We want a robot vacuum cleaner for people buying their first one: small flats, mostly hard floors, some hair and grit. It has to be cheap, the simplest thing in the shop that still does the job, and we plan on 30,000 a year. No app, no dock, no remote. You switch it on, it wanders about, and afterwards you plug it in by hand overnight. Please use the adapter we already buy: 19 V, 0.6 A, with a 5.5 x 2.1 mm plug.

It should go under furniture with 100 mm of clearance and turn round between chair legs, so keep it round and no more than 310 mm across, not counting anything soft that gives way. Keep it under 2 kg. I want 350 Pa of suction, an hour and a half of cleaning on a charge at about 15 W average draw, and room for 150 g of dust. It should travel at 0.2 m/s or better and get over a square 5 mm door strip with its nose first. It must clean right up to the skirting board, and wipe up the fine dust that suction leaves behind.

It'll bump into things all day, head-on and at an angle, and has to notice and turn away without marking the furniture. It must not drive off the top of a staircase, in daylight either. Emptying it should need no tools and no turning over. Whatever wears out or fills with hair should come off with an ordinary screwdriver. How you build it and who makes it is up to you.

The designer's answer:

**What the limits ask for**

I take 1.8 kg as the working mass, or 17.7 N. The energy is 15 W for 1.5 h, or 22.5 Wh. Three lithium cells of 2 Ah in series give 11.1 x 2 = 22.2 Wh, which already falls short when new. Four give 14.8 x 2 = 29.6 Wh, so the pack is four 18650 cells, two by two. The 19 V adapter can still charge them to 16.8 V.

The hardest load is the 5 mm strip, first at the nose and then at the driven wheels.

**Placing the heavy things in a circle**

Two driven wheels on one cross axis let a round body turn on the spot. They stand at x = ±105, and a caster carries the nose. The dust bin sits between the wheels with its centre within 1 mm of the axle line, so filling it hardly moves the balance. It lifts straight up from under a lid.

The pack can go ahead of the axle or behind it. Ahead, with its centre 79 mm from the axle, I estimate the centre of mass 10 mm ahead of the axle. Mirrored behind, 0.19 kg moves 159 mm and shifts the balance by 0.19 x 159 / 1.8 = 17 mm. The robot would then sit back on its tail. The pack goes in front. The caster's roller trails 110.5 mm ahead of the axle and carries 17.7 x 10 / 110.5 = 1.6 N, which leaves 8.0 N on each wheel.

For pickup I consider a powered roller across the mouth. It would suit carpet, but it needs another drive and winds up hair. On hard floors two side brushes, a suction mouth of 71 x 14.5 mm and a rubber scraper behind it have to do the work. The brushes sit at x = ±70 and reach 78 mm, so their tips reach 148 mm from the centreline, 9 mm further than the body's widest point. A cloth pad of 162 x 78 mm follows. Its 5.5 mm and the 1.5 mm hook tape fill the 7 mm ground clearance exactly.

**Wheels that hold still and climb**

A small 12 V motor at 6,800 rpm needs about 80:1. Four spur stages of 3:1 would do that more efficiently, but would let the robot be pushed along. A one-start worm on 22 teeth, then 18:32 and 14:30, gives 83.8:1 in three stages. With a lead angle of about 5° the worm also holds the wheel, provided its greased teeth keep a friction above 0.6 / 7 = 0.09, which is to be tested. The 62 mm tyre then runs at 81 rpm, or 0.26 m/s.

The price is efficiency, about 43%: 2.8 mN m x 83.8 x 0.43 = 0.10 N m running, with 0.3 N m at the current limit. To lift a wheel over 5 mm, 8.0 N acts 16.9 mm from the edge, which takes 0.135 N m, or 0.15 with a full bin. The motor has it within its current limit. The tyre needs a friction of 16.9 / 26 = 0.65 at the edge, so it is natural rubber with two rows of blocks.

At the limit the last mesh carries 0.3 / 0.012 = 25 N. Over 6 mm of face at module 0.8, with a form factor of 0.3, that is 17 MPa at the root. The middle mesh, with 15 N over 4 mm at module 0.6, has 20 MPa, which moulded nylon and acetal can take. Acetal and nylon alternate along the spur train. The worm is brass, and the axle runs in sintered bronze bushes.

Each greased gear case swings on a pivot 62 mm behind the axle and drops 4 mm. Its spring is 0.34 N/mm and compressed 18 mm, so it pushes with 6.1 N. Even with the unit's own 1.4 N that stays below the wheel's 8.0 N. The body therefore rests on its upper stops and the cloth stays at floor level.

**Getting the nose onto the strip**

A 13 mm roller meets a 5 mm edge only 1.5 mm below its centre, and would need a push of over four times its load. Ramps on the caster fork take the first 0.8 mm. The roller then needs 2.6 x 1.6 = 4.2 N, and the wheels give 2 x 0.10 / 0.031 = 6.5 N. A wide strip still carries the nose when it reaches the brush hubs and the scraper, which lifts them clear. A narrow one has let the nose down again by then. With a hexagon socket 6 mm deep the screws under the hubs would hang to z = 2.8, and pan heads under the scraper to 4.3, so it would catch them by 2.2 and 0.7 mm. The socket is therefore 3 mm deep, which puts the hubs and their screws at 5.8, and the scraper's screws are countersunk and end at 5.9. At a brush's limit of 0.1 N m the short hexagon presses with about 9 MPa, which nylon and polypropylene can take.

**Air path**

The fan sits behind the filter. In front of it, all the grit would go through the impeller. A 52 mm impeller at 11,000 rpm has a rim speed of 30 m/s, and ρu² is about 1,080 Pa. I need a third of that after losses, which is reasonable for backward vanes with a shroud. The motor is rated at 7 W.

Air rises through a pipe in the bin, past a film flap that keeps dust in, through 160 cm² of pleated felt, and leaves by a duct and slots in the rear wall, apart from a little that escapes through one small slot in the chassis floor. That keeps the exhaust off the boards.

**Feeling walls and stairs**

The bumper covers about 155° of the front and travels 4 mm. Straight guide slots would not let it move under a push from the side. V-shaped slots, with flanks at 30° to the travel, turn 2 mm sideways into 3.5 mm rearward. Two sprung levers push it out with about 0.6 N at each tip (1.8 N x 20 / 60), and their flags enter light gates on the main board. With a gate on each side, the controller can tell which side was hit.

Three infrared pairs look down, straight ahead and 60° to each side. The side pairs lie 67 mm ahead of the axle, which is 0.26 s of travel, but the front pair only 22 mm ahead of the caster's roller, or 0.08 s. Each is read with its beam on and off, which takes daylight out.

**Brush drives**

Each brush has its own motor and three spur stages, 53:1 in all, for 139 rpm and 0.035 N m, or 0.45 N at the tips. A jam shows in the motor current. One screw from below releases the brush from its hexagon.

**Making 30,000 a year**

That volume pays for moulds, so nearly every structural piece is injection moulded: ABS for body and cases, acetal and nylon for gears, levers and caster. Main walls get 1° of draft. Edges where two mould halves shut on each other lean 3°, which is why the exhaust slots narrow upward and the switch panel's frame is a trapezoid. Straps, scraper strip and the caster's keeper are stamped; gaskets, pad and windows are die-cut.

Motors, pack, switch, socket, gates, connectors and screws are bought.

**Leads, assembly and service**

Every unit has its own lead and plug. The leads to wheels, fan, switch and socket run back between the bin well and its cable fingers. Switch, socket and battery use different connector series, so a supply lead fits no other header.

The chassis is filled from above: cliff sensors, brush drives, levers, wheel units, fan and duct, switch panel, board. The bin well then goes in with the wheel springs hanging on its pegs, followed by bin and lid. The shell, already carrying the bumper, closes with six screws from below. Caster, scraper, battery and brushes go on last, so each can be replaced without opening the body.

**Check against the brief**

- Size: met. 282 mm long with the bumper out and 278 wide, of 310 allowed, and 88 high, under 100.
- Mass: not shown. The 1.8 kg is assumed, just a tenth under the limit of 2; the pieces' masses must be summed and a sample weighed.
- Speed: met, 0.26 m/s at the motor's rated speed, against 0.2.
- Suction of 350 Pa: to be tested.
- Hair and grit: pickup to be tested. The scraper's lips end 1 mm above the floor, so finer grit can pass under them; if it does, they must be longer.
- Run time: 29.6 / 15 = 1.97 h on paper; the 15 W average is to be tested.
- Overnight charge: met, switched on or off. 2 Ah at 0.46 A is 4.3 h plus the taper. Behind the power switch the charger would work only with the switch on, which users will forget. It therefore joins the pack ahead of the switch, and the adapter also feeds the controller that watches the pack's temperature. The pack takes up to 16.8 x 0.46 = 7.7 W and the electronics 3.3 x 0.24 = 0.8 W, of the adapter's 11.4 W. The socket takes its 5.5 x 2.1 mm plug.
- 150 g of dust: met for grit only. Below the inlet's lower edge there is about 0.25 l, so fluff fills the bin well before 150 g. No bin for 150 g of fluff fits here: may it be emptied sooner?
- 5 mm strip: missed for narrow strips. The brush hubs clear them by 0.8 mm and the scraper's screws by 0.9, but the battery cover's screw heads hang to 7.1 - 2.4 = 4.7, which is 0.3 mm too low. The cover needs 2.2 mm screws, whose 1.8 mm heads would end at 5.3. The soft brush arms hang to z = 2.0 and are 4.2 mm thick. Toward the edge of their dishes the room above the strip shrinks from 9.5 - 5 = 4.5 mm to 7 - 5 = 2 mm, and there they can jam. On wide ones the torque is there; grip on dusty tyres and the cloth's drag are to be tested. The arms need thinner tips that still hold the bristles, or wider dishes, for which the battery cover leaves no room yet.
- Skirting: bristles reach 9 mm past the body's side; met along a wall, missed by 11 mm in square corners, which lie 89 mm from the brush's axis even with the bumper pressed in, where the bristles reach 78. Is that acceptable?
- Wiping: missed. The cloth only just touches, with no designed pressure. The pad must be thicker, by as much as tests show the wheels' grip allows, and the wheel springs weaker: with only 8.0 - 6.1 - 1.4 = 0.5 N in hand at each wheel, a pad that presses firmly would lift the body off its upper stops.
- Bumps: the front 155° is sensed, head-on and at an angle. How lightly it trips, and whether the hard ABS rim marks furniture, are to be tested. The rear is not sensed: reversing must be kept to the path just driven, which is still to be programmed.
- Stairs: to be tested going forward, in sunlight and for stopping within the front pair's 22 mm; missed going backward. Nothing looks down behind, and no switch senses a dropped wheel. Two more infrared pairs must look down behind the wheels and stop them short of an edge. On the right, switch panel and shell post leave about 39 mm of rim between them, and a sensor's board is 42 mm long; a smaller board, its place and two more headers on the main board have to be worked out. These pairs, the thicker pad with its weaker springs, the battery cover's smaller screws, and the change to brush arms or dishes are not in the model below yet, and all of them hold up its release.
- Emptying: met, by hand from above.
- Service: met for brushes, scraper, battery and caster, with a screwdriver from below. Filter and cloth come off by hand. The caster gathers hair, and a screw on top of its stem would lie inside, under the main board. A steel keeper reaches 1.3 mm under the fork's rim instead, and one screw from below frees it. The tyres come off only with the body open. May they need that, since the same screwdriver opens it?
- Low cost: not costed. Parts, moulds and assembly must be priced before release.

design.py (build123d, millimetres) builds the pieces and their assembly, and ends with product, the parts list, where each made piece names the folder of its shop programs. Its other words: bodies: what moves as one, the first standing still; joins: how the copies of a body hold; joints: a tree, each at 0 in the pose drawn; stops: copies that meet at the end of a range; couples: gears, screws, belts and cables; followers: pushed along until they touch; rolls: how it runs on the floor; springs: their two ends; cables: drawn only; order: each copy with the way it comes from, and how far; show: about six seconds of the product at work; along: threaded on before the wire is fixed; bends: pressed aside as the other moves; limbs: a latch, tab or flap that bends as part of its piece; yearly: how many are made in a year; spec: the ratings, loads, sizes and flows of such a product; drives: what moves each axis; tools: tool points with their payload. Part 1 of 3:

FILE: design.py
"""Round robot vacuum cleaner. It drives toward -y, and +x is its left side."""

from functools import cache
from math import acos, atan2, cos, degrees, hypot, pi, radians, sin, sqrt, tan

from build123d import *


SIDES = (1, -1)  # left, right
X, Y, UP, DOWN, AHEAD = (1, 0, 0), (0, 1, 0), (0, 0, 1), (0, 0, -1), (0, -1, 0)
DRAFT, RIB_DRAFT, SHUT_OFF = 1, 0.6, 3  # the last leans the edges along which a mould's halves shut on each other
CORNER, RIB_CORNER, GATE_SINK = 1, 0.5, 1.2  # inside radii at the roots of walls and of ribs; depth of a gate's pocket
PILOT = {2.2: 1.75, 2.6: 2.1, 2.9: 2.3}  # cored holes for thread-forming screws
CLEAR = {2.2: 2.4, 2.6: 2.9, 2.9: 3.2}

# Body
BODY_R, HEIGHT, WALL = 139, 88, 2.5
DOME_R, RIM_FILLET = 2400, 10
BELLY_Z, FLOOR_Z, SEAM_Z = 7, 10, 24  # ground clearance and floor thickness
BEVEL_R, BEVEL_Z, NOSE_Z = 129, 13, 13.5
PAN_Z = 14.5  # where the bevel ends inside
TAIL_R, TAIL_Y = 41, 97.5
VENT_XS, VENT_R, VENT_SIZE = (33.5, 44.5, 55), 133, (3, 6)
POSTS = [(s * x, y) for x, y in ((50, 113), (108.5, 58), (101, -42)) for s in SIDES]
POST_Z = 64  # where the shell's bosses stand on the posts
NOTCH_Y, STEP_R, LEDGE_Z = -27.5, 119.5, 77.5
SKIRT_R, SKIRT_Z = 134.2, 42  # the wall behind the bumper
GRILLE_XS, GRILLE_W, GRILLE_Z = range(-38, 39, 6), 4.4, 46  # exhaust slots in the rear wall, as wide as this at the seam
PANEL_ANGLE, PANEL_R, PANEL_W, PANEL_ZS = 125, 133.2, 22, (15, 68)  # the recess for switch and socket, on the right rear
SWITCH_Z, JACK_Z = 54, 34.5
LENS_Y, LENS_SIZE, LENS_FOOT_Z, LENS_SCREW_Y = -107.5, (15, 6), 79.5, -99

# Lid
LID_R, LID_Y, LID_GAP, LID_Z, LID_LAND_Z = 81.7, -63.7, 0.7, 83.9, 86.2
HINGE_Y, HINGE_Z, STUB_D, LID_OPEN = -71.6, 80.5, 6.4, 100
LEAF_RADII, LEAF_X, LEAF_ARM, BRACKET_T = (9.6, 14.2), 40, 5.4, 4.4
STOP_R, STOP_ANGLE, STOP_SIZE = 14.2, -165, (7.5, 4.6)
SCOOP_R, SCOOP_Y, SCOOP_Z = 22, 67, 81.5
CATCH_ANGLE, CATCH_Z, CATCH_W, CATCH_BEND = 25, 68, 11, 6  # the tongue's width is that at its root
TONGUE_Y, BARB, BARB_Z, BARB_ANGLES = LID_R - 0.2, 1.5, 66.45, (30, 20)  # its return face and its lead-in

# Bumper
BUMPER_R, BUMPER_Y, BUMPER_END_Y, BUMPER_Z, BUMPER_WALL = 141.5, -1.5, -31.8, 15, 3
LIP_R, LIP_Z, BUMPER_FILLET, BUMPER_TRAVEL = 124, 83, 8.5, 4
CREASE_Z, CREASE = 72, 0.35
GUIDES, GUIDE_D = [*[(s * 119.5, -44) for s in SIDES], (0, -128.4)], 5.6
BUMPER_SWAY, GUIDE_ANGLE, WASHER = 2, 60, (12, 6.4, 1.6)  # the flanks of a guide's V lie at this angle to X
GUSSET_RS, GUSSET_Z, GUSSET_T, GUSSET_LAND, GUSSET_SPLAY = (114, 136), 19, 2.2, 2, 10.5  # the bumper's lower stops
GUIDE_Z, SKID_R, SKID_ANGLES = LEDGE_Z - WALL - 0.2 - WASHER[2], 127, [-90 + s * a for a in (6, 38, 74.5) for s in SIDES]
LEVER_X, LEVER_Z, LEVER_REACH, LEVER_TIP_R = 11, 37.5, 60, 4
LEVER_SPRING_X, FLAG_X, GATE_Y, LEVER_STOPS = 31, 45, -108, [(s * 36, -119.2) for s in SIDES]
LEVER_SPRING = dict(wire=0.4, outer=5, active_coils=7, free_length=16.5, fitted_length=11.1)

# Underside
MOUTH_Y, MOUTH_SIZE, COLLAR_Z = -43.5, (71, 14.5), 16.5
STRIP_HALF = [(48, -25.7), (61, -34.5), (61, -40.5), (58, -43), (50, -36)]
BLADE_HALF = [(48.6, -24.3), (62, -33.3), (64.3, -33.3), (64.3, -40.7), (61.2, -40.7), (58, -43.2), (50, -36.2)]
LIP_HALF = [(48.1, -25.5), (61.3, -34.5)]  # the line that the scraper's lips hang from
BLADE_T, BLADE_LIP, BLADE_RAKE, BLADE_EDGE_Z, STRIP_T = 1, 0.9, 25, 1, 0.91
SCRAPER_SCREWS = [(s * x, y) for x, y in ((15, -30.5), (56, -35.6)) for s in SIDES]
PAD_SIZE, PAD_Y, PAD_T, PATCH_W, PATCH_T = (162, 78), 54, 5.5, 30, 1.5
PAD_HEM, STITCH = 4, (0.8, 0.18)
BAY_Y, BAY_SIZE, BAY_Z, BAY_WALL = -77.4, (71, 38.4), 47.2, 2
HATCH_SIZE, HATCH_T, HATCH_TAB_XS = (74.4, 40.2), 1.8, (-20, 20)
HATCH_SCREWS = [(21, -103), (-25.5, -103)]
PACK_SIZE = (69.5, 37)  # four 18650 cells, two by two
CASTER_Y, CASTER_D, CASTER_TRAIL, ROLLER_D, ROLLER_W = -112.5, 26, 4, 13, 11
SOCKET_Z, STEM_D, STEM_Z, PIN_SEAT_D, RUNNER_Z = 18, 6, 28, 2.02, 2.7
KEEPER_Z, KEEPER_R, KEEPER_SCREW = 7.7, 11.7, (19, -115)  # the plate that holds the caster: its upper face, and its edge's radius about the swivel
CLIFF_ANGLES, CLIFF_R, CLIFF_Z, CLIFF_SCREW = (0, 60, -60), 130.6, 21, (17.5, 1)
CLIFF_HALF = [(14, 2.8), (14, 0.2), (11, -2.8)]
SMALL_BOARD_T, CLIFF_BOARD, CLIFF_LEAD_X, WINDOW_T = 1.2, (42, 8), 8.6, 0.5
CLIFF_EYES, EYE_RIM, SEPTUM = [(s * 3.3, 0) for s in SIDES], (4.2, 2.4), 2

# Wheels. In a unit's frame X runs back from the axle, Y up and Z along the axle.
WHEEL_X, AXLE_Y, WHEEL_D, WHEEL_W = 105, 2, 62, 17
AXLE_Z = WHEEL_D / 2
TREADS, TREAD_H, HUB_D = 28, 1.5, 54
WELL_SIZE, WELL_Z = (20.6, 70), 20
UNIT_X, CASE_W, CASE_ROOM, CASE_WALL = 80.5, 11.3, 9.3, 2.2
WORM_M, WORM_D, WORM_L, WORM_TEETH = 0.6, 7, 12, 22
MID_STAGE, LAST_STAGE = (0.6, 18, 32), (0.8, 14, 30)  # module, pinion, wheel
IDLER_U = LAST_STAGE[0] * sum(LAST_STAGE[1:]) / 2
WORM_U = IDLER_U + MID_STAGE[0] * sum(MID_STAGE[1:]) / 2
WORM_V = (WORM_M * WORM_TEETH + WORM_D) / 2
WHEEL_RATIO = WORM_TEETH * MID_STAGE[2] / MID_STAGE[1] * LAST_STAGE[2] / LAST_STAGE[1]
MOTOR_U, MOTOR_280 = 43, (24.2, 18.3, 30.5)
CASE_TOP, CASE_BOTTOM, CASE_END = 17.5, -16, 76
CASE_SCREWS = [(-11.7, 12.7), (38, -11), (46.5, 26.5)]
PIVOT_U, PIVOT_V, PIVOT_D, DROOP = 62, -9, 6, 3.7
PIVOT_Y, PIVOT_Z = AXLE_Y + PIVOT_U, AXLE_Z + PIVOT_V
SADDLE_W, SADDLE_Z, STRAP_PITCH, STRAP_SIZE, STRAP_T = 15.2, 25.2, 16, (7, 24), 0.91
SADDLES = [(s * (UNIT_X + k * SADDLE_W), PIVOT_Y) for s in SIDES for k in (1, -1)]
SPRING_W, STOP_H, CHEEK = -4.5, 4, (9.2, 10)
WHEEL_SPRING = dict(wire=0.6, outer=6.2, active_coils=19, free_length=44, fitted_length=26)
AXLE_D, AXLE_END_D, AXLE_SPAN, AXLE_STEP = 5, 4.4, (-13, 31), 20
BUSH_D, BUSH_L, BUSH_W, BUSH_FLANGE, BUSH_FLATS = 8, 5, 8, (13.4, 1), 11
GUARD_R, GUARD_W, GUARD_V = 34.5, 33.5, -3
ENCODER_U, ENCODER_BOARD, ENCODER_SCREW, ENCODER_LEAD_X = 81, (13, 28), (3, 10.5), 6.3
GATE_SIZE = (6.4, 4.2, 5.4)

# Side brushes. In a drive's frame X runs from the brush to the motor.
BRUSH_X, BRUSH_Y, BRUSH_R, BRUSH_POSE = 70, -83, 78, {1: -17, -1: -14}
DISH_R, DISH_DEPTH, DISH_SLOPE, DISH_BLEND = 29, 2.5, 64, 8
BRUSH_HUB_D, HUB_NOTCH, CORE_D = 24, (1.5, 2.5), 11.5
ARM_R, ARM_SIZE, ARM_Z, ARM_TILT, TUFT_D = 28.5, (6.5, 4.2), 8, 8, 2.6
HEX_AF, HEX_Z, HEX_GAP, CORE_Z = 5.5, (9, 12), 0.6, 5.8  # short, so that the hub clears a 5 mm strip; the gap under the hexagon's end takes its gate's vestige
FAST_STAGE, SLOW_STAGE = (0.5, 12, 42), (0.5, 12, 52)
BRUSH_PINS = [SLOW_STAGE[0] * sum(SLOW_STAGE[1:]) / 2 + k * FAST_STAGE[0] * sum(FAST_STAGE[1:]) / 2 for k in range(3)]
BRUSH_RATIO = SLOW_STAGE[2] / SLOW_STAGE[1] * (FAST_STAGE[2] / FAST_STAGE[1]) ** 2
DRIVE_SPLAY, DRIVE_Z, DRIVE_FLOOR_Z, DRIVE_TOP_Z, DRIVE_T = 6, 14, 15.8, 28.4, 2
DRIVE_EARS = [(-20.3, 0), (26, 19.3), (26, -19.3)]
GEAR_ZS, SPINDLE_D, MOTOR_320, MOTOR_320_PITCH = (16.3, 19.8), 8, (24.4, 21), 17

# Bin, its well and the fan
BIN_X, BIN_YS, BIN_CORNER, BIN_ZS, BIN_WALL = 54, (-50.6, 53.5), 20, (22, 72), 2
BIN_FLANGE, BEAD_H, PIPE_Z, COVER_Z, COVER_SEAL, SPIGOT_Z = 2.2, 1.3, 11, 75.4, 3, 67.5
HOOK_Z, HOOK_W, HOOK_T, HOOK_BARB = 61, 19, 1.3, (8, 1.15)
HOOD_Y, HOOD_Z, HOOD_SLOPE, HOOD_LAND, FLAP_SIZE, FLAP_T = -49.15, 71.5, 50, 5.2, (70, 21.5), 0.05
FILTER_SIZE, FILTER_WALL, FILTER_FLANGE, FILTER_WEDGE = (60, 44, 16.5), 1.5, (66, 47), (1.2, 4)  # the flange's thickness at foot and top
PLEATS, PLEAT_DEPTH, FLEECE_T, MESH_T, FILTER_SEAL, FILTER_GAP, RAIL_Z = 16, 12, 0.5, 0.3, 3, 2.05, 56
TUB_ZS, FUNNEL_Z, TRAY_Z, TRAY, DECK_R = (17, 19), 46, 63, (68, -54.6, 57.6, 28), 85
TUB_SCREWS = [(s * 38, y) for y in (-15, 35) for s in SIDES]
FAN_Y, FAN_Z, FAN_T, FAN_DEPTH, EYE_D, IMPELLER_D, VANES = 58.1, 47.5, 2, 17, 26, 52, 7
VOLUTE_AT, VOLUTE_R, FAN_SCREWS = (-2, -2), 32.5, [(31.5, 7), (-35.5, 7), (-22, -30.4)]
FOOT_X, FOOT_V, FOOT_W, FOOT_T = 23, -15, 27, 2.5
FAN_FEET, FAN_BOSS_Z = [(s * FOOT_X, FAN_Y + FOOT_W) for s in SIDES], 30.8
FAN_NECK_D, FAN_NECK_Z, FAN_PAD = 4.8, FAN_Z + FOOT_V + FOOT_T, (11, 5, 2)
MOTOR_385, MOTOR_385_PITCH, INLET_SEAL = (27.7, 37.8), 16, (44, 30, 5)
DUCT = [(-41.9, 60.1), (-54, 60.1, 4), (-54, 93, 8), (-40.5, 106, 8), (-40.5, 140), (-11.5, 140), (-11.5, 126, 8), (-41.9, 79)]  # its inside
DUCT_ZS, DUCT_T, DUCT_R, DUCT_EARS = (15, 47.6), 1.6, 136, [(-19.5, 101), (-55.5, 102)]

# Main board
BOARD_Y, BOARD_Z, BOARD_SIZE, BOARD_T = -86.5, 57, (112, 54), 1.6
BOARD_SCREWS = [(s * 32, y) for y in (-65, -91) for s in SIDES]
PLUG_X, JST = 52, {"PH": (2, 4.5, 6, 8), "XH": (2.5, 5.75, 7, 9.8), "EH": (2.5, 3.8, 6, 8.1)}  # a header's pitch, depth, height and height with its plug
PLUGS = {  # x, y, turn, ways, series; socket and switch have a series each, so that their leads fit no other header
    "Fan plug": (PLUG_X, -72, 90, 2, "PH"), "Socket plug": (1 - PLUG_X, -63.5, 180, 2, "EH"), "Switch plug": (0.5 - PLUG_X, -71.7, -90, 2, "XH"),
    "Left wheel plug": (PLUG_X, -82.5, 90, 5, "PH"), "Right wheel plug": (-PLUG_X, -82.5, -90, 5, "PH"),
    "Left brush plug": (PLUG_X, -93, 90, 2, "PH"), "Right brush plug": (-PLUG_X, -93, -90, 2, "PH"),
    "Left cliff plug": (PLUG_X, -102, 90, 3, "PH"), "Right cliff plug": (-PLUG_X, -102, -90, 3, "PH"),
    "Front cliff plug": (14, -109, 0, 3, "PH")}
BATTERY_PLUG, BATTERY_PADS = (24, 8.6, 6), [(-24 + 2.5 * k, -67.5) for k in range(3)]  # an in-line plug on a lead from the board
LEAD_LANES = (-67.5, -75.5, -84.5)  # that lead lies folded on the pack, and its plug in the last lane


def dome(r):
    """Height of the top at radius r."""
    return HEIGHT - DOME_R + sqrt(DOME_R**2 - r**2)


def lean(height, angle=DRAFT):
    return height * tan(radians(angle))


def polar(r, angle, x=0, y=0):
    return x + r * cos(radians(angle)), y + r * sin(radians(angle))


# Sketches

def outline(points, r=0):
    """A polygon, its corners rounded by r or by a point's third number."""
    with BuildSketch() as s:
        with BuildLine():
            Polyline(*[p[:2] for p in points], close=True)
        make_face()
        for p in points:
            if radius := p[2] if len(p) > 2 else r:
                fillet(s.vertices().sort_by_distance((*p[:2], 0))[0], radius)
    return s.sketch


def both_halves(half, r=0):
    return outline([*half, *[(-x, y) for x, y in reversed(half)]], r)


def panel(w, h, spots=((0, 0),), r=0):
    with BuildSketch() as s:
        with Locations(*spots):
            RectangleRounded(w, h, r) if r else Rectangle(w, h)
    return s.sketch


def span(x0, x1, y0, y1, r=0):
    return panel(abs(x1 - x0), abs(y1 - y0), [((x0 + x1) / 2, (y0 + y1) / 2)], r)


def discs(d, spots=((0, 0),)):
    with BuildSketch() as s:
        with Locations(*spots):
            Circle(d / 2)
    return s.sketch


def slots(length, w, spots=((0, 0),), turn=0):
    with BuildSketch() as s:
        with Locations(*spots):
            SlotOverall(length, w, rotation=turn)
    return s.sketch


def hexagon(af):
    with BuildSketch() as s:
        RegularPolygon(af / 2, 6, major_radius=False)
    return s.sketch


def dee(r, y):
    """A circle cut straight at y."""
    return discs(2 * r) & span(-r - 1, r + 1, y, r + 1)


def teeth(module, count, shift=0, gap_first=False, backlash=0.06):
    """A 20 degree involute wheel, with a tooth or a gap on +X."""
    alpha, pitch = radians(20), module * count / 2
    base, tip, root = pitch * cos(alpha), pitch + module * (0.95 + shift), pitch - module * (1.25 - shift)
    involute = lambda a: tan(a) - a
    half = lambda r: (pi / 2 + 2 * shift * tan(alpha) - backlash / module) / count + involute(alpha) - involute(acos(min(base / r, 1)))
    foot = base if base - root > 0.1 else root
    at = lambda k, r, side: Vector(*polar(r, 360 * (k + gap_first / 2) / count + side * degrees(half(r))))
    edges = []
    for k in range(count):
        edges += [Edge.make_three_point_arc(*[at(k, r, side) for r in (foot, (foot + tip) / 2, tip)]) for side in (-1, 1)]
        edges += [Edge.make_line(at(k, tip, -1), at(k, tip, 1)), Edge.make_line(at(k, root, 1), at(k + 1, root, -1))]
        edges += [Edge.make_line(at(k, root, side), at(k, foot, side)) for side in (-1, 1) if foot > root]
    return Sketch([Face(Wire(edges))])


# Features of the piece that is being built

def straight(sketch, z0, z1, mode=Mode.ADD, on=Plane.XY):
    extrude(on.location * Pos(Z=z0) * sketch, z1 - z0, dir=on.z_dir, mode=mode)


def taper(sketch, wide, narrow, angle=DRAFT):
    """The sketch at height wide, drawn in by the draft toward height narrow."""
    faces = [f if f.normal_at().Z > 0 else -f for f in sketch.faces()]
    solids = [Solid.extrude_taper(f, (0, 0, abs(narrow - wide)), angle) for f in faces]
    return [Pos(Z=wide) * (s if s.center().Z * (narrow - wide) > 0 else s.mirror(Plane.XY)) for s in solids]


def drafted(sketch, wide, narrow, angle=DRAFT, mode=Mode.ADD, on=Plane.XY):
    add([on.location * s for s in taper(sketch, wide, narrow, angle)], mode=mode)


def across(sketch, way, reach=50):
    """A placed sketch, drawn out to both sides."""
    return Solid.extrude(Pos(Vector(way) * -reach) * sketch.face(), Vector(way) * 2 * reach)


def cones(spots, d, root, tip):
    cone = spun([(0, root), (d / 2 + lean(abs(tip - root), RIB_DRAFT), root), (d / 2, tip), (0, tip)])
    return [Pos(*spot) * cone for spot in spots]


def bosses(spots, d, root, tip, mode=Mode.ADD):
    """Round and drafted, d across at the tip."""
    add(cones(spots, d, root, tip), mode=mode)


def pins(spots, d, mouth, floor, lead_in=0.3, draft=0):
    """A drafted pin has its size 3 mm below the mouth."""
    way, r = (1 if floor > mouth else -1), d / 2 + lean(3, draft)
    pin = spun([(0, mouth), (r + lead_in, mouth), (r, mouth + way * lead_in), (r - lean(abs(floor - mouth), draft), floor), (0, floor)])
    return [Pos(*spot) * pin for spot in spots]


def holes(spots, d, mouth, floor, lead_in=0.3, draft=0):
    """Cored holes with a lead-in at the mouth."""
    add(pins(spots, d, mouth, floor, lead_in, draft), mode=Mode.SUBTRACT)


def pilots(spots, screw, mouth, floor):
    holes(spots, PILOT[screw], mouth, floor, draft=RIB_DRAFT)


def round_roots(part, z, way, r=CORNER):
    """Fillets where walls stand on the level z (way 1) or hang from it (way -1)."""
    walls = [face for face in part.faces() if way * (face.center().Z - z) > 0.05]
    fillet([edge for wall in walls for edge in wall.edges().filter_by_position(Axis.Z, z - 0.01, z + 0.01)], r)


def spun(profile):
    """A profile of (r, z) points, or a sketch of one, turned about Z."""
    sketch = outline(profile) if isinstance(profile, list) else profile
    return Solid.revolve(Plane.XZ.location * sketch.face(), 360, Axis.Z)


def turned(profile, mode=Mode.ADD, at=(0, 0)):
    add(Pos(*at) * spun(profile), mode=mode)


# Frames of the units

def wheel_unit(s):
    return Plane((s * UNIT_X, AXLE_Y, AXLE_Z), (0, 1, 0), (1, 0, 0)).location


def outboard(s, u=0, v=0, w=0):
    """A place in a wheel unit, with Z toward the wheel."""
    return wheel_unit(s) * Pos(u, v) * Rot(X=90 - 90 * s) * Pos(Z=w)


def on_worm_axis(s, u):
    return wheel_unit(s) * Plane((u, WORM_V, 0), (0, 1, 0), (-1, 0, 0)).location


def brush_drive(s, x=0, y=0, z=0):
    return Pos(s * BRUSH_X, BRUSH_Y) * Rot(Z=90 - s * DRIVE_SPLAY) * Pos(x, y, z)


def brush(s):
    return brush_drive(s) * Rot(Z=BRUSH_POSE[s] * 360 / SLOW_STAGE[2])


def arm(k):
    """A brush arm's frame: Z runs out along it."""
    return Rot(Z=120 * k) * Pos(Z=ARM_Z) * Rot(Y=90 + ARM_TILT)


def cliff(angle):
    return Rot(Z=angle) * Pos(0, -CLIFF_R)


def plan(place):
    return place.position.X, place.position.Y


FAN = Plane((0, FAN_Y, FAN_Z), (-1, 0, 0), (0, 1, 0)).location
FLIP = Rot(X=180)
CLIFF_SCREWS = [(s * CLIFF_SCREW[0], CLIFF_SCREW[1]) for s in SIDES]
ENCODER_SCREWS = [(ENCODER_SCREW[0], s * ENCODER_SCREW[1]) for s in SIDES]
STRAP_SCREWS = [(x, y + s * STRAP_PITCH / 2) for x, y in SADDLES for s in SIDES]
DRIVE_BOSSES = [plan(brush_drive(s, *ear)) for s in SIDES for ear in DRIVE_EARS]
WHEEL_WELLS = [(s * WHEEL_X, AXLE_Y) for s in SIDES]
LEVER_PIVOTS = [(s * LEVER_X, CASTER_Y) for s in SIDES]
BAY_REAR, BAY_FRONT = BAY_Y + BAY_SIZE[1] / 2, BAY_Y - BAY_SIZE[1] / 2
SPRING_X, SPRING_Z = UNIT_X + SPRING_W, AXLE_Z + CASE_TOP
SEAT_Z = SPRING_Z + WHEEL_SPRING["fitted_length"]


def on_panel(z=0):
    """A frame on the switch panel: X along it, Y up, Z out of the body."""
    return Rot(Z=PANEL_ANGLE) * Plane((PANEL_R, 0, z), (0, 1, 0), (1, 0, 0)).location


# Chassis

def dishes(z, blend=0):
    """The recess of each brush runs out to the rim."""
    half = [(DISH_R + 3, z - 1), (DISH_R + 3, z), (DISH_R, z, blend), (DISH_R - lean(DISH_DEPTH, DISH_SLOPE), z + DISH_DEPTH, blend)]
    section = Plane.YZ.location * outline([(0, z - 1), *half, (0, z + DISH_DEPTH)]).face()
    run = Solid.extrude(section, (60, 0, 0))
    dish = Solid.revolve(section, 180, Axis.Z) + run + run.mirror(Plane.XZ)
    return [Pos(s * BRUSH_X, BRUSH_Y) * Rot(Z=degrees(atan2(BRUSH_Y, s * BRUSH_X))) * dish for s in SIDES]


def hatch_plan(grow=0):
    w, h = HATCH_SIZE
    lobes = [span(16.3 - grow, 25.5 + grow, -90, -108.5 - grow, 3 + grow), span(-w / 2 - grow, -17 + grow, -80, -112 - grow, 7 + grow)]
    return panel(w + 2 * grow, h + 2 * grow, [(0, BAY_Y)], 1 + grow) + lobes


def tab_windows():
    return taper(panel(8.2, 4.6, [(x, BAY_REAR + 1.2) for x in HATCH_TAB_XS]), BELLY_Z, FLOOR_Z + 3.1, SHUT_OFF)


def nose_step():
    """What the pan's rim gives up to the bumper."""
    return taper(span(-170, 170, -170, NOTCH_Y + 0.6), SEAM_Z + 2, NOSE_Z, SHUT_OFF)


def mouth_plan(grow):
    return slots(MOUTH_SIZE[0] + 2 * grow, MOUTH_SIZE[1] + 2 * grow, [(0, MOUTH_Y)])


def scraper_recess():
    """The blade's seat, which runs on round the mouth."""
    return offset(both_halves(BLADE_HALF), 0.3, mode=Mode.PRIVATE) + span(-37.5, 37.5, -33, -52.6, 1)


def keeper_plan(grow=0):
    """A plate beside the caster, whose hollow edge reaches under the fork's rim."""
    x, y = KEEPER_SCREW
    return span(7, x + 3.5 + grow, y - 3.5 - grow, y + 3.5 + grow, 2) - discs(2 * KEEPER_R, [(0, CASTER_Y)])


def duct_plan(grow=0):
    return offset(outline(DUCT), grow, kind=Kind.INTERSECTION, mode=Mode.PRIVATE) if grow else outline(DUCT)


def vent_plan():
    return panel(*VENT_SIZE, [(s * x, sqrt(VENT_R**2 - x**2)) for x in VENT_XS for s in SIDES])


def cliff_plan(grow=0):
    return offset(both_halves(CLIFF_HALF), grow, kind=Kind.INTERSECTION, mode=Mode.PRIVATE) if grow else both_halves(CLIFF_HALF)


def wheel_room(x, y):
    """A wheel's well, with sloping ends."""
    w, h = WELL_SIZE
    return Solid.make_loft([Pos(x, y, z) * Wire.make_rect(a, b) for z, a, b in ((BELLY_Z, w, h), (WELL_Z, w - 0.4, h - 5))], True)


def gusset():
    """A rib along +X, which slopes from its outer face down to the floor."""
    tail, face = GUSSET_RS
    side = outline([(tail, FLOOR_Z), (face + 1, FLOOR_Z), (face + 1, GUSSET_Z), (face - GUSSET_LAND, GUSSET_Z)])
    return taper(span(tail - 1, face, -GUSSET_T / 2, GUSSET_T / 2), FLOOR_Z, GUSSET_Z + 1, RIB_DRAFT)[0] & across(Plane.XZ.location * side, Y)


@cache
def make_chassis():
    rim_r, top = BODY_R - lean(SEAM_Z - BEVEL_Z), SEAM_Z + 2
    caster, hubs = [(0, CASTER_Y)], [(s * BRUSH_X, BRUSH_Y) for s in SIDES]
    cliff_bosses = [plan(cliff(a) * Pos(*spot)) for a in CLIFF_ANGLES for spot in CLIFF_SCREWS]
    hatch_z, roof_z = BELLY_Z + HATCH_T + 0.1, BAY_Z + BAY_WALL
    in_pan = spun([(0, BELLY_Z + 1), (BEVEL_R, BELLY_Z + 1), (rim_r, BEVEL_Z + 1), (rim_r, HEIGHT), (0, HEIGHT)])
    windows = Sketch() + [cliff(a) * cliff_plan(0.15) for a in CLIFF_ANGLES]
    with BuildPart() as p:
        # Pan, with a tongue for the shell; its rim stays low under the bumper
        turned([(0, BELLY_Z), (BEVEL_R, BELLY_Z), (rim_r, BEVEL_Z), (BODY_R, SEAM_Z), (BODY_R - 1.4, SEAM_Z), (BODY_R - 1.45, top),
                (BODY_R - 2.45, top), (rim_r - WALL, PAN_Z, 1.5 * CORNER), (BEVEL_R - 0.7, FLOOR_Z), (0, FLOOR_Z)])
        add(nose_step(), mode=Mode.SUBTRACT)
        drafted(discs(2 * TAIL_R, [(0, TAIL_Y)]) & span(-50, 50, 120, 150), BEVEL_Z, BELLY_Z)
        drafted(discs(2 * (TAIL_R - WALL), [(0, TAIL_Y)]), PAN_Z, FLOOR_Z, mode=Mode.SUBTRACT)
        # Dishes for the brushes
        within = spun([(0, BELLY_Z), (BEVEL_R + 4, BELLY_Z), (BEVEL_R + 4, SEAM_Z), (0, SEAM_Z)])
        add([hump & within for hump in dishes(FLOOR_Z)])
        add(dishes(BELLY_Z, DISH_BLEND), mode=Mode.SUBTRACT)
        # A gusset on each side of a cliff sensor stops the bumper's lower edge short of its board
        add([Rot(Z=a + s * GUSSET_SPLAY - 90) * gusset() & in_pan for a in CLIFF_ANGLES for s in SIDES])
        fillet(p.edges(Select.NEW), RIB_CORNER)
        # Walls of the wheel wells, the mouth's collar, the battery bay and the caster's socket
        drafted(panel(WELL_SIZE[0] + 4, WELL_SIZE[1] + 2, WHEEL_WELLS, 1), FLOOR_Z, WELL_Z)
        fillet(p.edges(Select.LAST).group_by(Axis.Z)[0], CORNER)
        drafted(mouth_plan(2.4), FLOOR_Z, COLLAR_Z)
        straight(hatch_plan(2), FLOOR_Z, hatch_z + 2.4)
        drafted(panel(BAY_SIZE[0] + 2 * BAY_WALL, BAY_SIZE[1] + 2 * BAY_WALL, [(0, BAY_Y)], 2.5), FLOOR_Z, roof_z, RIB_DRAFT)
        bosses(caster, CASTER_D + 3.8, FLOOR_Z - 1, SOCKET_Z + 2)
        bosses(caster, STEM_D + 4.4, SOCKET_Z + 2, STEM_Z)
        # A curb for the exhaust duct
        add(taper(duct_plan(DUCT_T + 0.2) - duct_plan(-0.2), FLOOR_Z, DUCT_ZS[0], RIB_DRAFT)[0] & in_pan)
        # Posts and bosses
        add([cone for row in (
            (POSTS, 10.4, FLOOR_Z, POST_Z + 1), (LEVER_PIVOTS, 7.4, SOCKET_Z + 1, LEVER_Z - 2.4), (LEVER_PIVOTS, GUIDE_D, LEVER_Z - 2.4, LEVER_Z + 2.5),
            (BOARD_SCREWS, 6.2, roof_z, BOARD_Z), (DRIVE_BOSSES, 6, FLOOR_Z, DRIVE_TOP_Z - DRIVE_T), (TUB_SCREWS, 6.2, FLOOR_Z, TUB_ZS[0]),
            (FAN_FEET, 9.5, FLOOR_Z, FAN_BOSS_Z), (FAN_FEET, FAN_NECK_D, FAN_BOSS_Z, FAN_NECK_Z), (STRAP_SCREWS, 5.2, FLOOR_Z, SADDLE_Z), (HATCH_SCREWS, 6.2, FLOOR_Z, 19),
            ([*SCRAPER_SCREWS, KEEPER_SCREW], 5, FLOOR_Z, 15), (LEVER_STOPS, 3.6, FLOOR_Z, LEVER_Z + 1.5),
            (DUCT_EARS, 7, FLOOR_Z, DUCT_ZS[0]), (DUCT_EARS, FAN_NECK_D, DUCT_ZS[0], DUCT_ZS[0] + DUCT_T)) for cone in cones(*row)])
        add([cone & in_pan for cone in cones(cliff_bosses, 5, FLOOR_Z, CLIFF_Z - 2)])
        # Saddles of the wheel units, and the pads that end their drop
        drafted(panel(3.2, STRAP_PITCH, [(s * (UNIT_X + k * (CASE_W + 1.8)), PIVOT_Y) for s in SIDES for k in (1, -1)]), FLOOR_Z, SADDLE_Z, RIB_DRAFT)
        cradle = slots(20, PIVOT_D + 0.2, [(PIVOT_Y, PIVOT_Z + 10 - PIVOT_D / 2 - 0.1)], 90)
        for s in SIDES:
            straight(cradle, s * (UNIT_X - 20), s * (UNIT_X + 20), Mode.SUBTRACT, Plane.YZ)
        straight(panel(16, 9, [(s * UNIT_X, AXLE_Y - 11.5) for s in SIDES]), FLOOR_Z, 10.25)
        # Cradles of the lever springs, fins under the board and floor ribs
        drafted(panel(1.6, 5, [(s * LEVER_SPRING_X + k * 3.5, BAY_FRONT - 2.5) for s in SIDES for k in (1, -1)]), FLOOR_Z, LEVER_Z + 2.5, RIB_DRAFT)
        drafted(panel(7, 4, [(s * LEVER_SPRING_X, BAY_FRONT - 1.6) for s in SIDES]), FLOOR_Z, LEVER_Z - 2.6, RIB_DRAFT)
        drafted(panel(13.6, 2, [(s * 42.6, BOARD_Y) for s in SIDES]), FLOOR_Z, BOARD_Z, RIB_DRAFT)
        drafted(panel(1.5, 130, [(x, 33) for x in (-38, 0, 38)]) + panel(120, 1.5, [(0, y) for y in (-15, 10, 35)]) + panel(170, 1.5, [(0, 98)]), FLOOR_Z, FLOOR_Z + 2.8)
        # Two grooved posts take the switch panel
        radial = Plane.XY.rotated((0, 0, PANEL_ANGLE))
        add([radial.location * post & in_pan for post in taper(panel(6, 4.4, [(PANEL_R - 1, s * (PANEL_W / 2 + 3.8)) for s in SIDES]), FLOOR_Z, 36, RIB_DRAFT)])
        drafted(panel(2.5, PANEL_W + 8.6, [(PANEL_R - 1, 0)]), 36, PANEL_ZS[0], RIB_DRAFT, Mode.SUBTRACT, radial)
        # Openings
        add([wheel_room(*spot) for spot in WHEEL_WELLS], mode=Mode.SUBTRACT)
        drafted(mouth_plan(0.15), COLLAR_Z, BELLY_Z, mode=Mode.SUBTRACT)
        straight(scraper_recess(), BELLY_Z, BELLY_Z + BLADE_T, Mode.SUBTRACT)
        straight(keeper_plan(0.3), BELLY_Z, KEEPER_Z, Mode.SUBTRACT)
        straight(hatch_plan(0.3), BELLY_Z, hatch_z, Mode.SUBTRACT)
        drafted(panel(*BAY_SIZE, [(0, BAY_Y)], 0.8), hatch_z, BAY_Z, RIB_DRAFT, Mode.SUBTRACT)
        add(tab_windows(), mode=Mode.SUBTRACT)
        straight(panel(53, 25.5, [(0, BAY_Y)], 3), BAY_Z, roof_z, Mode.SUBTRACT)
        bosses(caster, CASTER_D + 0.8, BELLY_Z, SOCKET_Z, Mode.SUBTRACT)
        straight(discs(BRUSH_HUB_D + 2, hubs) + vent_plan() + windows, BELLY_Z, PAN_Z + 1, Mode.SUBTRACT)
        # Screw wells and pilot holes
        bosses(POSTS, 6.4, BELLY_Z, POST_Z - 2, Mode.SUBTRACT)
        bosses(FAN_FEET, 5, BELLY_Z, FAN_NECK_Z - 11.5, Mode.SUBTRACT)
        holes(POSTS, 6.7, POST_Z + 1, POST_Z, 0.5)
        holes(POSTS, CLEAR[2.9], POST_Z - 2, POST_Z)
        add([pin for row in (
            (LEVER_PIVOTS, PILOT[2.6], LEVER_Z + 2.5, SOCKET_Z + 3),
            (BOARD_SCREWS, PILOT[2.9], BOARD_Z, BAY_Z + 1.2), (DRIVE_BOSSES, PILOT[2.9], DRIVE_TOP_Z - DRIVE_T, FLOOR_Z + DISH_DEPTH),
            (TUB_SCREWS, PILOT[2.9], TUB_ZS[0], BELLY_Z + 1.7), (FAN_FEET, PILOT[2.6], FAN_NECK_Z, FAN_NECK_Z - 9.5), (STRAP_SCREWS, PILOT[2.2], SADDLE_Z, FLOOR_Z),
            (HATCH_SCREWS, PILOT[2.9], hatch_z, 17.4), (SCRAPER_SCREWS, PILOT[2.2], BELLY_Z + BLADE_T, 13.5), ([KEEPER_SCREW], PILOT[2.2], KEEPER_Z, 13.5),
            (cliff_bosses, PILOT[2.2], CLIFF_Z - 2, 12),
            (DUCT_EARS, PILOT[2.6], DUCT_ZS[0] + DUCT_T, BELLY_Z + 1), (caster, STEM_D + 0.2, SOCKET_Z, STEM_Z, 0.5)) for pin in pins(*row, draft=RIB_DRAFT)], mode=Mode.SUBTRACT)
    return p.part


@cache
def make_battery_cover():
    top = BELLY_Z + HATCH_T + 0.1
    with BuildPart() as p:
        straight(hatch_plan(), top - HATCH_T, top)
        straight(panel(66, 35, [(-1, BAY_Y)], 1), BELLY_Z, BELLY_Z + 0.35, Mode.SUBTRACT)
        # Two tabs hook over the floor behind the bay
        tab = outline([(BAY_REAR - 1.4, top), (BAY_REAR + 0.8, top), (BAY_REAR + 0.8, FLOOR_Z + 0.15), (BAY_REAR + 4.9, FLOOR_Z + 0.15),
                       (BAY_REAR + 4.9, FLOOR_Z + 1.2), (BAY_REAR + 4.4, FLOOR_Z + 1.6), (BAY_REAR - 1, FLOOR_Z + 1.6)])
        for x in HATCH_TAB_XS:
            straight(tab, x - 3.6, x + 3.6, on=Plane.YZ)
        holes(HATCH_SCREWS, CLEAR[2.9], BELLY_Z, top)
    return p.part


@cache
def make_scraper_blade():
    """Three thin lips, raked back and slit apart, so that each folds up over a step."""
    line = [Vector(*p) for p in (*[(-x, y) for x, y in reversed(LIP_HALF)], *LIP_HALF)]
    rake, t = lean(BELLY_Z - BLADE_EDGE_Z, BLADE_RAKE), BLADE_LIP / cos(radians(BLADE_RAKE))
    lip = outline([(0, BELLY_Z), (rake, BLADE_EDGE_Z), (rake + t, BLADE_EDGE_Z), (t, BELLY_Z)])
    with BuildPart() as p:
        straight(both_halves(BLADE_HALF) - discs(CLEAR[2.2], SCRAPER_SCREWS), BELLY_Z, BELLY_Z + BLADE_T)
        for a, b in zip(line, line[1:]):
            straight(lip, 0.5, (b - a).length - 0.5, on=Plane(a, Vector(0, 0, 1).cross(b - a), b - a))
    return p.part


def strip_plan():
    return both_halves(STRIP_HALF, 1) - discs(CLEAR[2.2], SCRAPER_SCREWS)


def sheet_piece(sketch, thickness):
    with BuildPart() as p:
        straight(sketch, 0, thickness)
    return p.part


def sunk_plate(sketch, spots):
    """Stamped, with countersinks in its outer face."""
    with BuildPart() as p:
        straight(sketch, 0, STRIP_T)
        for spot in spots:
            turned([(0, 0), (2, 0), (1.1, 0.9), (0, 0.9)], Mode.SUBTRACT, spot)
    return p.part


def make_scraper_strip():
    return sunk_plate(strip_plan(), SCRAPER_SCREWS)


def make_caster_keeper():
    return sunk_plate(keeper_plan() - discs(CLEAR[2.2], [KEEPER_SCREW]), [KEEPER_SCREW])


def stitch_lines():
    """Middle, length and direction of the hem's four seams, and of the two beside the patches."""
    w, h = (size - 2 * PAD_HEM for size in PAD_SIZE)
    return [((0, s * h / 2), w, 0) for s in SIDES] + [((s * x, 0), h - 2 * PAD_HEM, 90) for x in (w / 2, PAD_SIZE[0] / 2 - PATCH_W) for s in SIDES]


def make_cloth_pad():
    with BuildPart() as p:
        straight(panel(*PAD_SIZE, r=2), 0, PAD_T)
        straight(Sketch() + [Pos(*at) * Rot(Z=turn) * panel(length, STITCH[0]) for at, length, turn in stitch_lines()], 0, STITCH[1], Mode.SUBTRACT)
    return p.part


def make_battery_foam():
    return sheet_piece(panel(60, 24, r=2), 2)


# Shell, bumper and lid

def shell_profile(inset=0, bottom=SEAM_Z):
    """Half the section of the dome and its wall, inset for the inside."""
    corner = BODY_R - inset - lean(dome(BODY_R) - SEAM_Z)
    with BuildSketch() as s:
        with BuildLine():
            ThreePointArc(*[(r, dome(r) - inset) for r in (0, 70, corner)])
            Polyline((corner, dome(corner) - inset), (BODY_R - inset + lean(SEAM_Z - bottom), bottom), (0, bottom), (0, HEIGHT - inset))
        make_face()
        fillet(s.vertices().sort_by_distance((corner, dome(corner), 0))[0], RIM_FILLET - inset)
    return s.sketch


def bumper_recess(inset=0):
    """What the front of the shell gives up to the bumper."""
    step, ledge, skirt, top = STEP_R - inset, LEDGE_Z - inset, SKIRT_R - inset, dome(STEP_R) - inset
    edge = [(step - 0.1, top + 0.15, 1.8), (step - 4, top + 0.35), (step - 4, 95)] if not inset else [(step - 0.3, 95)]
    ring = spun(outline([*edge, (150, 95), (150, 20), (skirt + lean(ledge - 20), 20), (skirt, ledge, 3 - inset), (step, ledge)]))
    return ring & taper(span(-160, 160, -160, NOTCH_Y + inset + lean(72)), 96, 19)[0]


def catch_frame():
    return Plane.XY.rotated((0, 0, CATCH_ANGLE))


def lid_opening():
    edge, z = LID_EDGE, dome(LID_EDGE) - 0.6
    chamfered = spun([(0, z), (edge, z), (edge + 1, z + 1), (0, z + 1)]) & taper(span(-90, 90, LID_Y - LID_GAP, 90), z + 2, z - 1)[0]
    return [*taper(discs(2 * SCOOP_R + 1, [(0, SCOOP_Y)]), HEIGHT, SCOOP_Z, 20), *taper(dee(edge + 0.1, LID_Y - LID_GAP - 0.15), HEIGHT + 1, CATCH_Z, RIB_DRAFT), chamfered]


LID_EDGE, LID_EDGE_Z = LID_R + LID_GAP, dome(LID_R) - WALL + 0.6


def scoop_boss():
    return taper(discs(2 * SCOOP_R + 4, [(0, SCOOP_Y)]), LID_EDGE_Z, SCOOP_Z - 2, 20)[0]


def catch_flanks():
    """The wall that the lid's tongue catches under lies between them."""
    return catch_frame().location * taper(span(-7.6, 7.6, LID_EDGE - 8, LID_EDGE + 4), LID_EDGE_Z, CATCH_Z, SHUT_OFF)[0]


def panel_edge(z):
    """Half the width of the switch panel's frame, which narrows toward its top."""
    return PANEL_W / 2 + lean((SEAM_Z + PANEL_ZS[1]) / 2 - z, SHUT_OFF)


def wall_notches():
    # For the exhaust, the switch panel, the bumper's washers and levers, and the pan's tongue
    washers = Sketch() + [Pos(x, y + 1) * Rot(Z=degrees(atan2(y, x))) * span(0.6, 12, -10.4, 10.4) for x, y in GUIDES]
    return [notch for sketch, bottom, top in (
        (panel(GRILLE_W, 16, [(x, BODY_R - 4) for x in GRILLE_XS]), SEAM_Z, GRILLE_Z),
        (Rot(Z=PANEL_ANGLE) * panel(14, 2 * panel_edge(SEAM_Z) + 0.5, [(BODY_R, 0)]), SEAM_Z, PANEL_ZS[1] + 0.15),
        (washers, SKIRT_Z, LEDGE_Z - WALL),
        (span(-170, 170, -170, NOTCH_Y - 1), SEAM_Z, SKIRT_Z),
        (discs(2 * BODY_R - 2.4), SEAM_Z, SEAM_Z + 2.2)) for notch in taper(sketch, bottom, top, SHUT_OFF)]


def guide_slots():
    # A V centres each post at rest, and turns a push from the side into travel toward the rear
    rise, r = lean(BUMPER_SWAY, GUIDE_ANGLE), GUIDE_D / 2 + 0.05
    reach = outline([(0, 0), (BUMPER_SWAY, rise), (BUMPER_SWAY, BUMPER_TRAVEL), (-BUMPER_SWAY, BUMPER_TRAVEL), (-BUMPER_SWAY, rise)])
    return Sketch() + [Pos(*spot) * offset(reach, r, mode=Mode.PRIVATE) for spot in GUIDES]


@cache
def make_shell():
    front = LID_Y - LID_GAP - 0.1
    with BuildPart() as p:
        add(spun(shell_profile()) - bumper_recess())
        add(spun(shell_profile(WALL, SEAM_Z - 1)) - bumper_recess(WALL), mode=Mode.SUBTRACT)
        # Finger scoop, and the wall that the lid's tongue catches under
        add(scoop_boss())
        add(catch_frame().location * taper(span(-9, 9, LID_EDGE - 2, LID_EDGE + 2.2), LID_EDGE_Z, CATCH_Z)[0] & catch_flanks())
        add(lid_opening(), mode=Mode.SUBTRACT)
        straight(outline([(front + 0.2, 86.3), (front + 0.2, HEIGHT), (front - 1.5, HEIGHT)]), -47, 47, Mode.SUBTRACT, Plane.YZ)  # the lid swings over this chamfer
        # Two lugs back the top of the switch panel
        drafted(panel(8, 1.8, [(PANEL_R - 6.05, s * 9) for s in SIDES]), 82.6, PANEL_ZS[1] - 5, RIB_DRAFT, on=Plane.XY.rotated((0, 0, PANEL_ANGLE)))
        # Ribs under the dome, and bosses
        for angle in (5, 42, 70, 110, 138, 175, 222, 250, 290, 318):
            drafted(span(DECK_R + 12, 112 if angle > 180 else 129, -0.75, 0.75), dome(DECK_R + 12) - WALL + 0.3, 79, on=Plane.XY.rotated((0, 0, angle)))
        for spot in POSTS:
            bosses([spot], 6.4, dome(hypot(*spot)) - 1.5, POST_Z)
            pilots([spot], 2.9, POST_Z, dome(hypot(*spot)) - 2)
        bosses([(0, LENS_SCREW_Y)], 5, dome(LENS_SCREW_Y) - 1.5, LENS_FOOT_Z)
        pilots([(0, LENS_SCREW_Y)], 2.2, LENS_FOOT_Z, dome(LENS_SCREW_Y) - 0.95)
        straight(slots(LENS_SIZE[0] + 0.3, LENS_SIZE[1] + 0.3, [(0, LENS_Y)]), LENS_FOOT_Z, HEIGHT, Mode.SUBTRACT)
        straight(guide_slots(), LEDGE_Z - WALL, LEDGE_Z, Mode.SUBTRACT)
        add(wall_notches(), mode=Mode.SUBTRACT)
    return p.part


@cache
def make_switch_panel():
    # A recess with the cut-outs for a 19 x 13 rocker switch and a 5.5 x 2.1 socket with M8 thread
    (bottom, top), half = PANEL_ZS, PANEL_W / 2
    frame = lambda z0, z1, inset=0, r=0: both_halves([(panel_edge(z) - inset, z) for z in (z0, z1)], r)
    with BuildPart() as p:
        drafted(frame(SEAM_Z + 2.2, top), 0, 7)
        add(on_panel().inverse() * spun(shell_profile()), mode=Mode.INTERSECT)
        drafted(frame(SEAM_Z + 3.5, top - 1.5, 1.5, 2), 7, 0, mode=Mode.SUBTRACT)
        straight(span(-half - 4, half + 4, bottom, top, 1), -2, 0)
        straight(panel(12.8, 19.1, [(0, SWITCH_Z)]) + discs(8.2, [(0, JACK_Z)]), -2, 0, Mode.SUBTRACT)
    return p.part


def bumper_span():
    return taper(span(-150, 150, -150, BUMPER_END_Y), BUMPER_Z, HEIGHT, RIB_DRAFT)[0]


def bumper_rebate():
    # It leans the inner edge of each end, so that the outer edge can stand upright
    foot, top = BUMPER_R - 0.9, LIP_Z - WALL + 0.1
    return Pos(0, BUMPER_Y) * spun([(0, BUMPER_Z), (foot, BUMPER_Z), (foot - lean(top - BUMPER_Z, SHUT_OFF), top, 5), (0, top)])


@cache
def make_bumper():
    corner_z, top_r, crease_r = LIP_Z - 0.9, BUMPER_R - lean(LIP_Z - BUMPER_Z), BUMPER_R - lean(CREASE_Z - BUMPER_Z)
    profile = outline([(BUMPER_R, BUMPER_Z, 0.8), (crease_r, CREASE_Z), (crease_r - CREASE, CREASE_Z + 0.2), (top_r - CREASE, corner_z, BUMPER_FILLET),
                       (LIP_R, LIP_Z, 1), (LIP_R - 0.1, LIP_Z - WALL), (top_r - BUMPER_WALL, corner_z - WALL + 0.1, BUMPER_FILLET - BUMPER_WALL),
                       (BUMPER_R - BUMPER_WALL, BUMPER_Z + 2), (BUMPER_R - BUMPER_WALL + 1.2, BUMPER_Z)])  # the chamfer inside leads it over the levers
    with BuildPart() as p:
        turned(profile, at=(0, BUMPER_Y))
        add(bumper_span(), mode=Mode.INTERSECT)
        add(bumper_rebate() & taper(span(-150, 150, BUMPER_END_Y - 2.5, 0), BUMPER_Z, HEIGHT, RIB_DRAFT)[0], mode=Mode.SUBTRACT)
        # Three posts hold it down, at its ends and its nose, and six skids carry it on the shell's ledge
        bosses(GUIDES, GUIDE_D - 0.06, LIP_Z - 2, GUIDE_Z)
        bosses([polar(SKID_R, angle, 0, BUMPER_Y) for angle in SKID_ANGLES], 2.2, LIP_Z - 2, LEDGE_Z + 0.1)
        pilots(GUIDES, 2.6, GUIDE_Z, LIP_Z - 1.6)
    return p.part


def lid_pins(grow=0):
    """The round pivot and the oval stop pin, in y and z."""
    stop = slots(*[size + 2 * grow for size in STOP_SIZE], [polar(STOP_R, STOP_ANGLE, HINGE_Y, HINGE_Z)], STOP_ANGLE + 90)
    return discs(STUB_D + 2 * grow, [(HINGE_Y, HINGE_Z)]) + stop


def stop_landing():
    """Where the stop pin's nose is, in y and z, with the lid open."""
    (length, width), turn = STOP_SIZE, STOP_ANGLE + LID_OPEN
    y, z = polar((length - width) / 2, turn + 90, *polar(STOP_R, turn, HINGE_Y, HINGE_Z))
    return y + width / 2, z


def leaf_profile():
    # The lid's curled hinge leaf in y and z, with an arm from the pivot to the stop pin
    inner, outer = LEAF_RADII
    at = lambda r, a: polar(r, a, HINGE_Y, HINGE_Z)
    with BuildSketch() as s:
        with BuildLine():
            ThreePointArc(at(outer, 20), at(outer, -70), at(outer, STOP_ANGLE))
            ThreePointArc(at(inner, 26), at(inner, -70), at(inner, STOP_ANGLE))
            Line(at(outer, STOP_ANGLE), at(inner, STOP_ANGLE))
            Line(at(outer, 20), at(inner, 26))
        make_face()
        with Locations(at(STOP_R / 2, STOP_ANGLE)):
            Rectangle(STOP_R, LEAF_ARM, rotation=STOP_ANGLE)
        add(lid_pins(0.1 + lean(LEAF_X, RIB_DRAFT)))
        for r, radius in ((inner, 1.5), (outer, 4)):
            fillet(s.vertices().sort_by_distance((*at(r, STOP_ANGLE + 16), 0))[0], radius)
    return s.sketch

def leaf_pockets():
    """They core out the leaf behind its pins."""
    stop_y, stop_z = polar(STOP_R, STOP_ANGLE, HINGE_Y, HINGE_Z)
    return [pocket for y, w, floor, left in ((HINGE_Y, 3.2, HINGE_Z - 1, 9), (stop_y + 1.6, 2.6, stop_z - 1, 3.5))
            for pocket in taper(slots(2 * (LEAF_X - left), w, [(0, y)]), LID_LAND_Z, floor)]


def tongue_flanks():
    """The catch's tongue narrows between them."""
    return taper(span(-CATCH_W / 2, CATCH_W / 2, TONGUE_Y - 6, TONGUE_Y + 6), LID_LAND_Z, BARB_Z - 6, SHUT_OFF)[0]


@cache
def make_lid():
    back, lead = (BARB / tan(radians(angle)) for angle in BARB_ANGLES)
    tip_z = BARB_Z - 0.4 - lead
    tongue = outline([(TONGUE_Y, LID_LAND_Z), (TONGUE_Y - 1.5, LID_LAND_Z), (TONGUE_Y - 1.2, tip_z), (TONGUE_Y, tip_z),
                      (TONGUE_Y + BARB, BARB_Z - 0.4), (TONGUE_Y + BARB, BARB_Z), (TONGUE_Y, BARB_Z + back)])
    with BuildPart() as p:
        straight(dee(LID_R, LID_Y), LID_LAND_Z, HEIGHT + 1)
        drafted(dee(LID_R, LID_Y), LID_LAND_Z, LID_Z, 33)
        straight(span(LID_R - 3, LID_R, -2.8, 2.8), LID_Z, LID_LAND_Z)  # land for the gate
        turned(shell_profile(), Mode.INTERSECT)
        add(spun(shell_profile(WALL)) & taper(dee(62, -48), LID_Z - 0.5, HEIGHT, 70)[0], mode=Mode.SUBTRACT)
        # The leaf, with a pivot and a stop pin at each end, and the catch
        for s in SIDES:
            drafted(leaf_profile(), 0, s * LEAF_X, RIB_DRAFT, on=Plane.YZ)
            straight(lid_pins(), s * LEAF_X, s * (LEAF_X + BRACKET_T), on=Plane.YZ)
        add(leaf_pockets(), mode=Mode.SUBTRACT)
        add(catch_frame().location * (across(Plane.YZ.location * tongue, X) & tongue_flanks()))
    return p.part


@cache
def make_lens():
    w, h = LENS_SIZE
    top = dome(LENS_Y) + 0.4
    with BuildPart() as p:
        drafted(slots(w + 0.1, h + 0.1, [(0, LENS_Y)]), LENS_FOOT_Z, top, RIB_DRAFT)
        fillet(p.edges().group_by(Axis.Z)[-1], 0.8)
        # Foot and hollow
        straight(span(-9, 9, LENS_Y - 4.5, LENS_SCREW_Y + 3.5, 3), LENS_FOOT_Z - 1.6, LENS_FOOT_Z)
        drafted(slots(w - 2.6, h - 2.6, [(0, LENS_Y)]), LENS_FOOT_Z - 1.6, top - 1.6, RIB_DRAFT, Mode.SUBTRACT)
        holes([(0, LENS_SCREW_Y)], CLEAR[2.2], LENS_FOOT_Z - 1.6, LENS_FOOT_Z)
    return p.part


LEVER_SEAT = BAY_FRONT - BAY_WALL + lean(LEVER_Z - FLOOR_Z, RIB_DRAFT) - LEVER_SPRING["fitted_length"]


@cache
def make_left_lever():
    # The tip bears on the bumper and the flag rises into a gate
    bore = BUMPER_R - BUMPER_WALL - lean(LEVER_Z + 0.5 - BUMPER_Z - 2)
    tip = (LEVER_REACH, BUMPER_Y - sqrt((bore - LEVER_TIP_R) ** 2 - (LEVER_X + LEVER_REACH) ** 2) - CASTER_Y)
    peg_x, flag_x, seat = LEVER_SPRING_X - LEVER_X, FLAG_X - LEVER_X, LEVER_SEAT - CASTER_Y
    with BuildPart() as p:
        straight(outline([(0, -4), (tip[0], tip[1] - 2.5), (tip[0], tip[1] + 2.5), (flag_x + 3, seat + 0.9), (peg_x + 4, seat + 0.9), (peg_x + 3.5, seat - 0.5),
                          (peg_x - 3.5, seat - 0.5), (0, 4)]), -1.5, 1.5)
        turned([(0, -1.5), (LEVER_TIP_R, -1.5), (LEVER_TIP_R, 0.5), (LEVER_TIP_R - 0.8, 1.5), (0, 1.5)], at=tip)
        for z in (-2.3, 2.3):
            straight(discs(9.6), 0, z)
            straight(span(peg_x - 3, peg_x + 3, seat - 2, seat), 0, z * 1.2)
        straight(discs(3.6, [(peg_x, 0)]), -seat, -seat - 3, on=Plane.XZ)
        drafted(span(flag_x - 0.8, flag_x + 0.8, -3, GATE_Y - 0.65 - CASTER_Y), 1.5, BOARD_Z - 2 - LEVER_Z, RIB_DRAFT)
        holes([(0, 0)], GUIDE_D + 0.35, -2.3, 2.3)
    return p.part


@cache
def make_right_lever():
    with BuildPart() as p:
        add(make_left_lever().mirror(Plane.YZ))
    return p.part


# Caster and cliff sensors

@cache
def make_caster_fork():
    r, roof, cheek = CASTER_D / 2, SOCKET_Z - 0.5, ROLLER_W / 2 + 0.4
    with BuildPart() as p:
        # The stem and the thrust ring at its foot run in silicone grease
        turned([(0, roof - 2), (r - 1.9, roof - 2), (r - 1.7, BELLY_Z + 1), (r, BELLY_Z + 1), (r - 0.2, roof), (5, roof), (5, SOCKET_Z),
                (STEM_D / 2, SOCKET_Z), (STEM_D / 2 - 0.11, STEM_Z - 0.1), (STEM_D / 2 - 0.4, STEM_Z + 0.2), (0, STEM_Z + 0.2)])
        # The cheeks run forward as two ramps, which lift the nose onto a square step
        for s in SIDES:
            drafted(span(s * cheek, s * (cheek + 2.6), -r, CASTER_TRAIL + 3.2) & discs(2 * KEEPER_R - 1), roof - 1, RUNNER_Z, RIB_DRAFT)
            drafted(span(s * cheek, s * (cheek + 2.6), -r, r) & discs(CASTER_D - 1.6), roof - 1, BELLY_Z + 1, RIB_DRAFT)
        straight(outline([(2 - r, BELLY_Z + 1), (CASTER_TRAIL - 2.5, RUNNER_Z), (CASTER_TRAIL - 2.5, 0), (2 - r, 0)]), -r, r, Mode.SUBTRACT, Plane.YZ)
        drafted(span(-cheek - 1, cheek + 1, -5.8, -3.8), roof - 1, BELLY_Z + 1, RIB_DRAFT)
        round_roots(p, roof - 2, -1)
        straight(discs(PIN_SEAT_D, [(CASTER_TRAIL, ROLLER_D / 2)]), -cheek - 3, cheek + 3, Mode.SUBTRACT, Plane.YZ)
        holes([(0, 0)], 2, STEM_Z + 0.2, roof, draft=RIB_DRAFT)  # cores the stem
    return p.part


@cache
def make_caster_roller():
    r, w = ROLLER_D / 2, ROLLER_W / 2
    with BuildPart() as p:
        with BuildSketch(Plane.XZ):
            with BuildLine():
                ThreePointArc((r - 1.2, -w), (r, 0), (r - 1.2, w))
                Polyline((r - 1.2, w), (4.1, w), (3.9, 1), (2.6, 1), (2.4, w + 0.2), (1.1, w + 0.2), (1.1, -w - 0.2), (2.4, -w - 0.2), (2.6, -1), (3.9, -1), (4.1, -w), (r - 1.2, -w))
            make_face()
        revolve(axis=Axis.Z)
        straight(span(0, 3, -0.8, 0.8), w + 0.2 - GATE_SINK, w + 0.2, Mode.SUBTRACT)  # a pocket keeps the gate's vestige off the fork
    return p.part


def cliff_wells():
    """Each is widened at the top for the rim of a 3 mm lens."""
    return taper(cliff_plan(-1.1) - panel(SEPTUM, 10), CLIFF_Z, FLOOR_Z, RIB_DRAFT) + taper(discs(EYE_RIM[0], CLIFF_EYES), CLIFF_Z, CLIFF_Z - EYE_RIM[1])


@cache
def make_cliff_holder():
    # Opaque, with a well each for emitter and receiver and a rib between their windows, so that light crosses only by way of the floor
    with BuildPart() as p:
        drafted(cliff_plan(), CLIFF_Z - 2, FLOOR_Z, RIB_DRAFT)
        straight(panel(2 * CLIFF_SCREW[0], 5.6) + discs(6, CLIFF_SCREWS), CLIFF_Z - 2, CLIFF_Z)
        straight(discs(EYE_RIM[0] + 2, CLIFF_EYES), CLIFF_Z - EYE_RIM[1] - 1, CLIFF_Z)
        straight(panel(SEPTUM - 1, 5.2), FLOOR_Z, FLOOR_Z - WINDOW_T - 0.3)
        add(cliff_wells(), mode=Mode.SUBTRACT)
        holes(CLIFF_SCREWS, CLEAR[2.2], CLIFF_Z, CLIFF_Z - 2)
    return p.part


WINDOW = [(SEPTUM / 2 - 0.45, CLIFF_HALF[0][1]), *CLIFF_HALF, (SEPTUM / 2 - 0.45, CLIFF_HALF[-1][1])]


def make_cliff_window():
    """Dark film that passes infrared; turned over, it fits the other well."""
    return sheet_piece(outline(WINDOW, 1), WINDOW_T)


def make_cliff_board():
    """It lies parts down."""
    return sheet_piece(panel(*CLIFF_BOARD, [(0, -CLIFF_SCREW[1])], 1) - discs(CLEAR[2.2], [(x, -y) for x, y in CLIFF_SCREWS]), SMALL_BOARD_T)


def make_encoder_board():
    return sheet_piece(panel(*ENCODER_BOARD, [(2, 0)], 1) - discs(CLEAR[2.2], ENCODER_SCREWS), SMALL_BOARD_T)


def make_main_board():
    return sheet_piece(panel(*BOARD_SIZE, r=2) - discs(CLEAR[2.9], [(x, y - BOARD_Y) for x, y in BOARD_SCREWS]), BOARD_T)
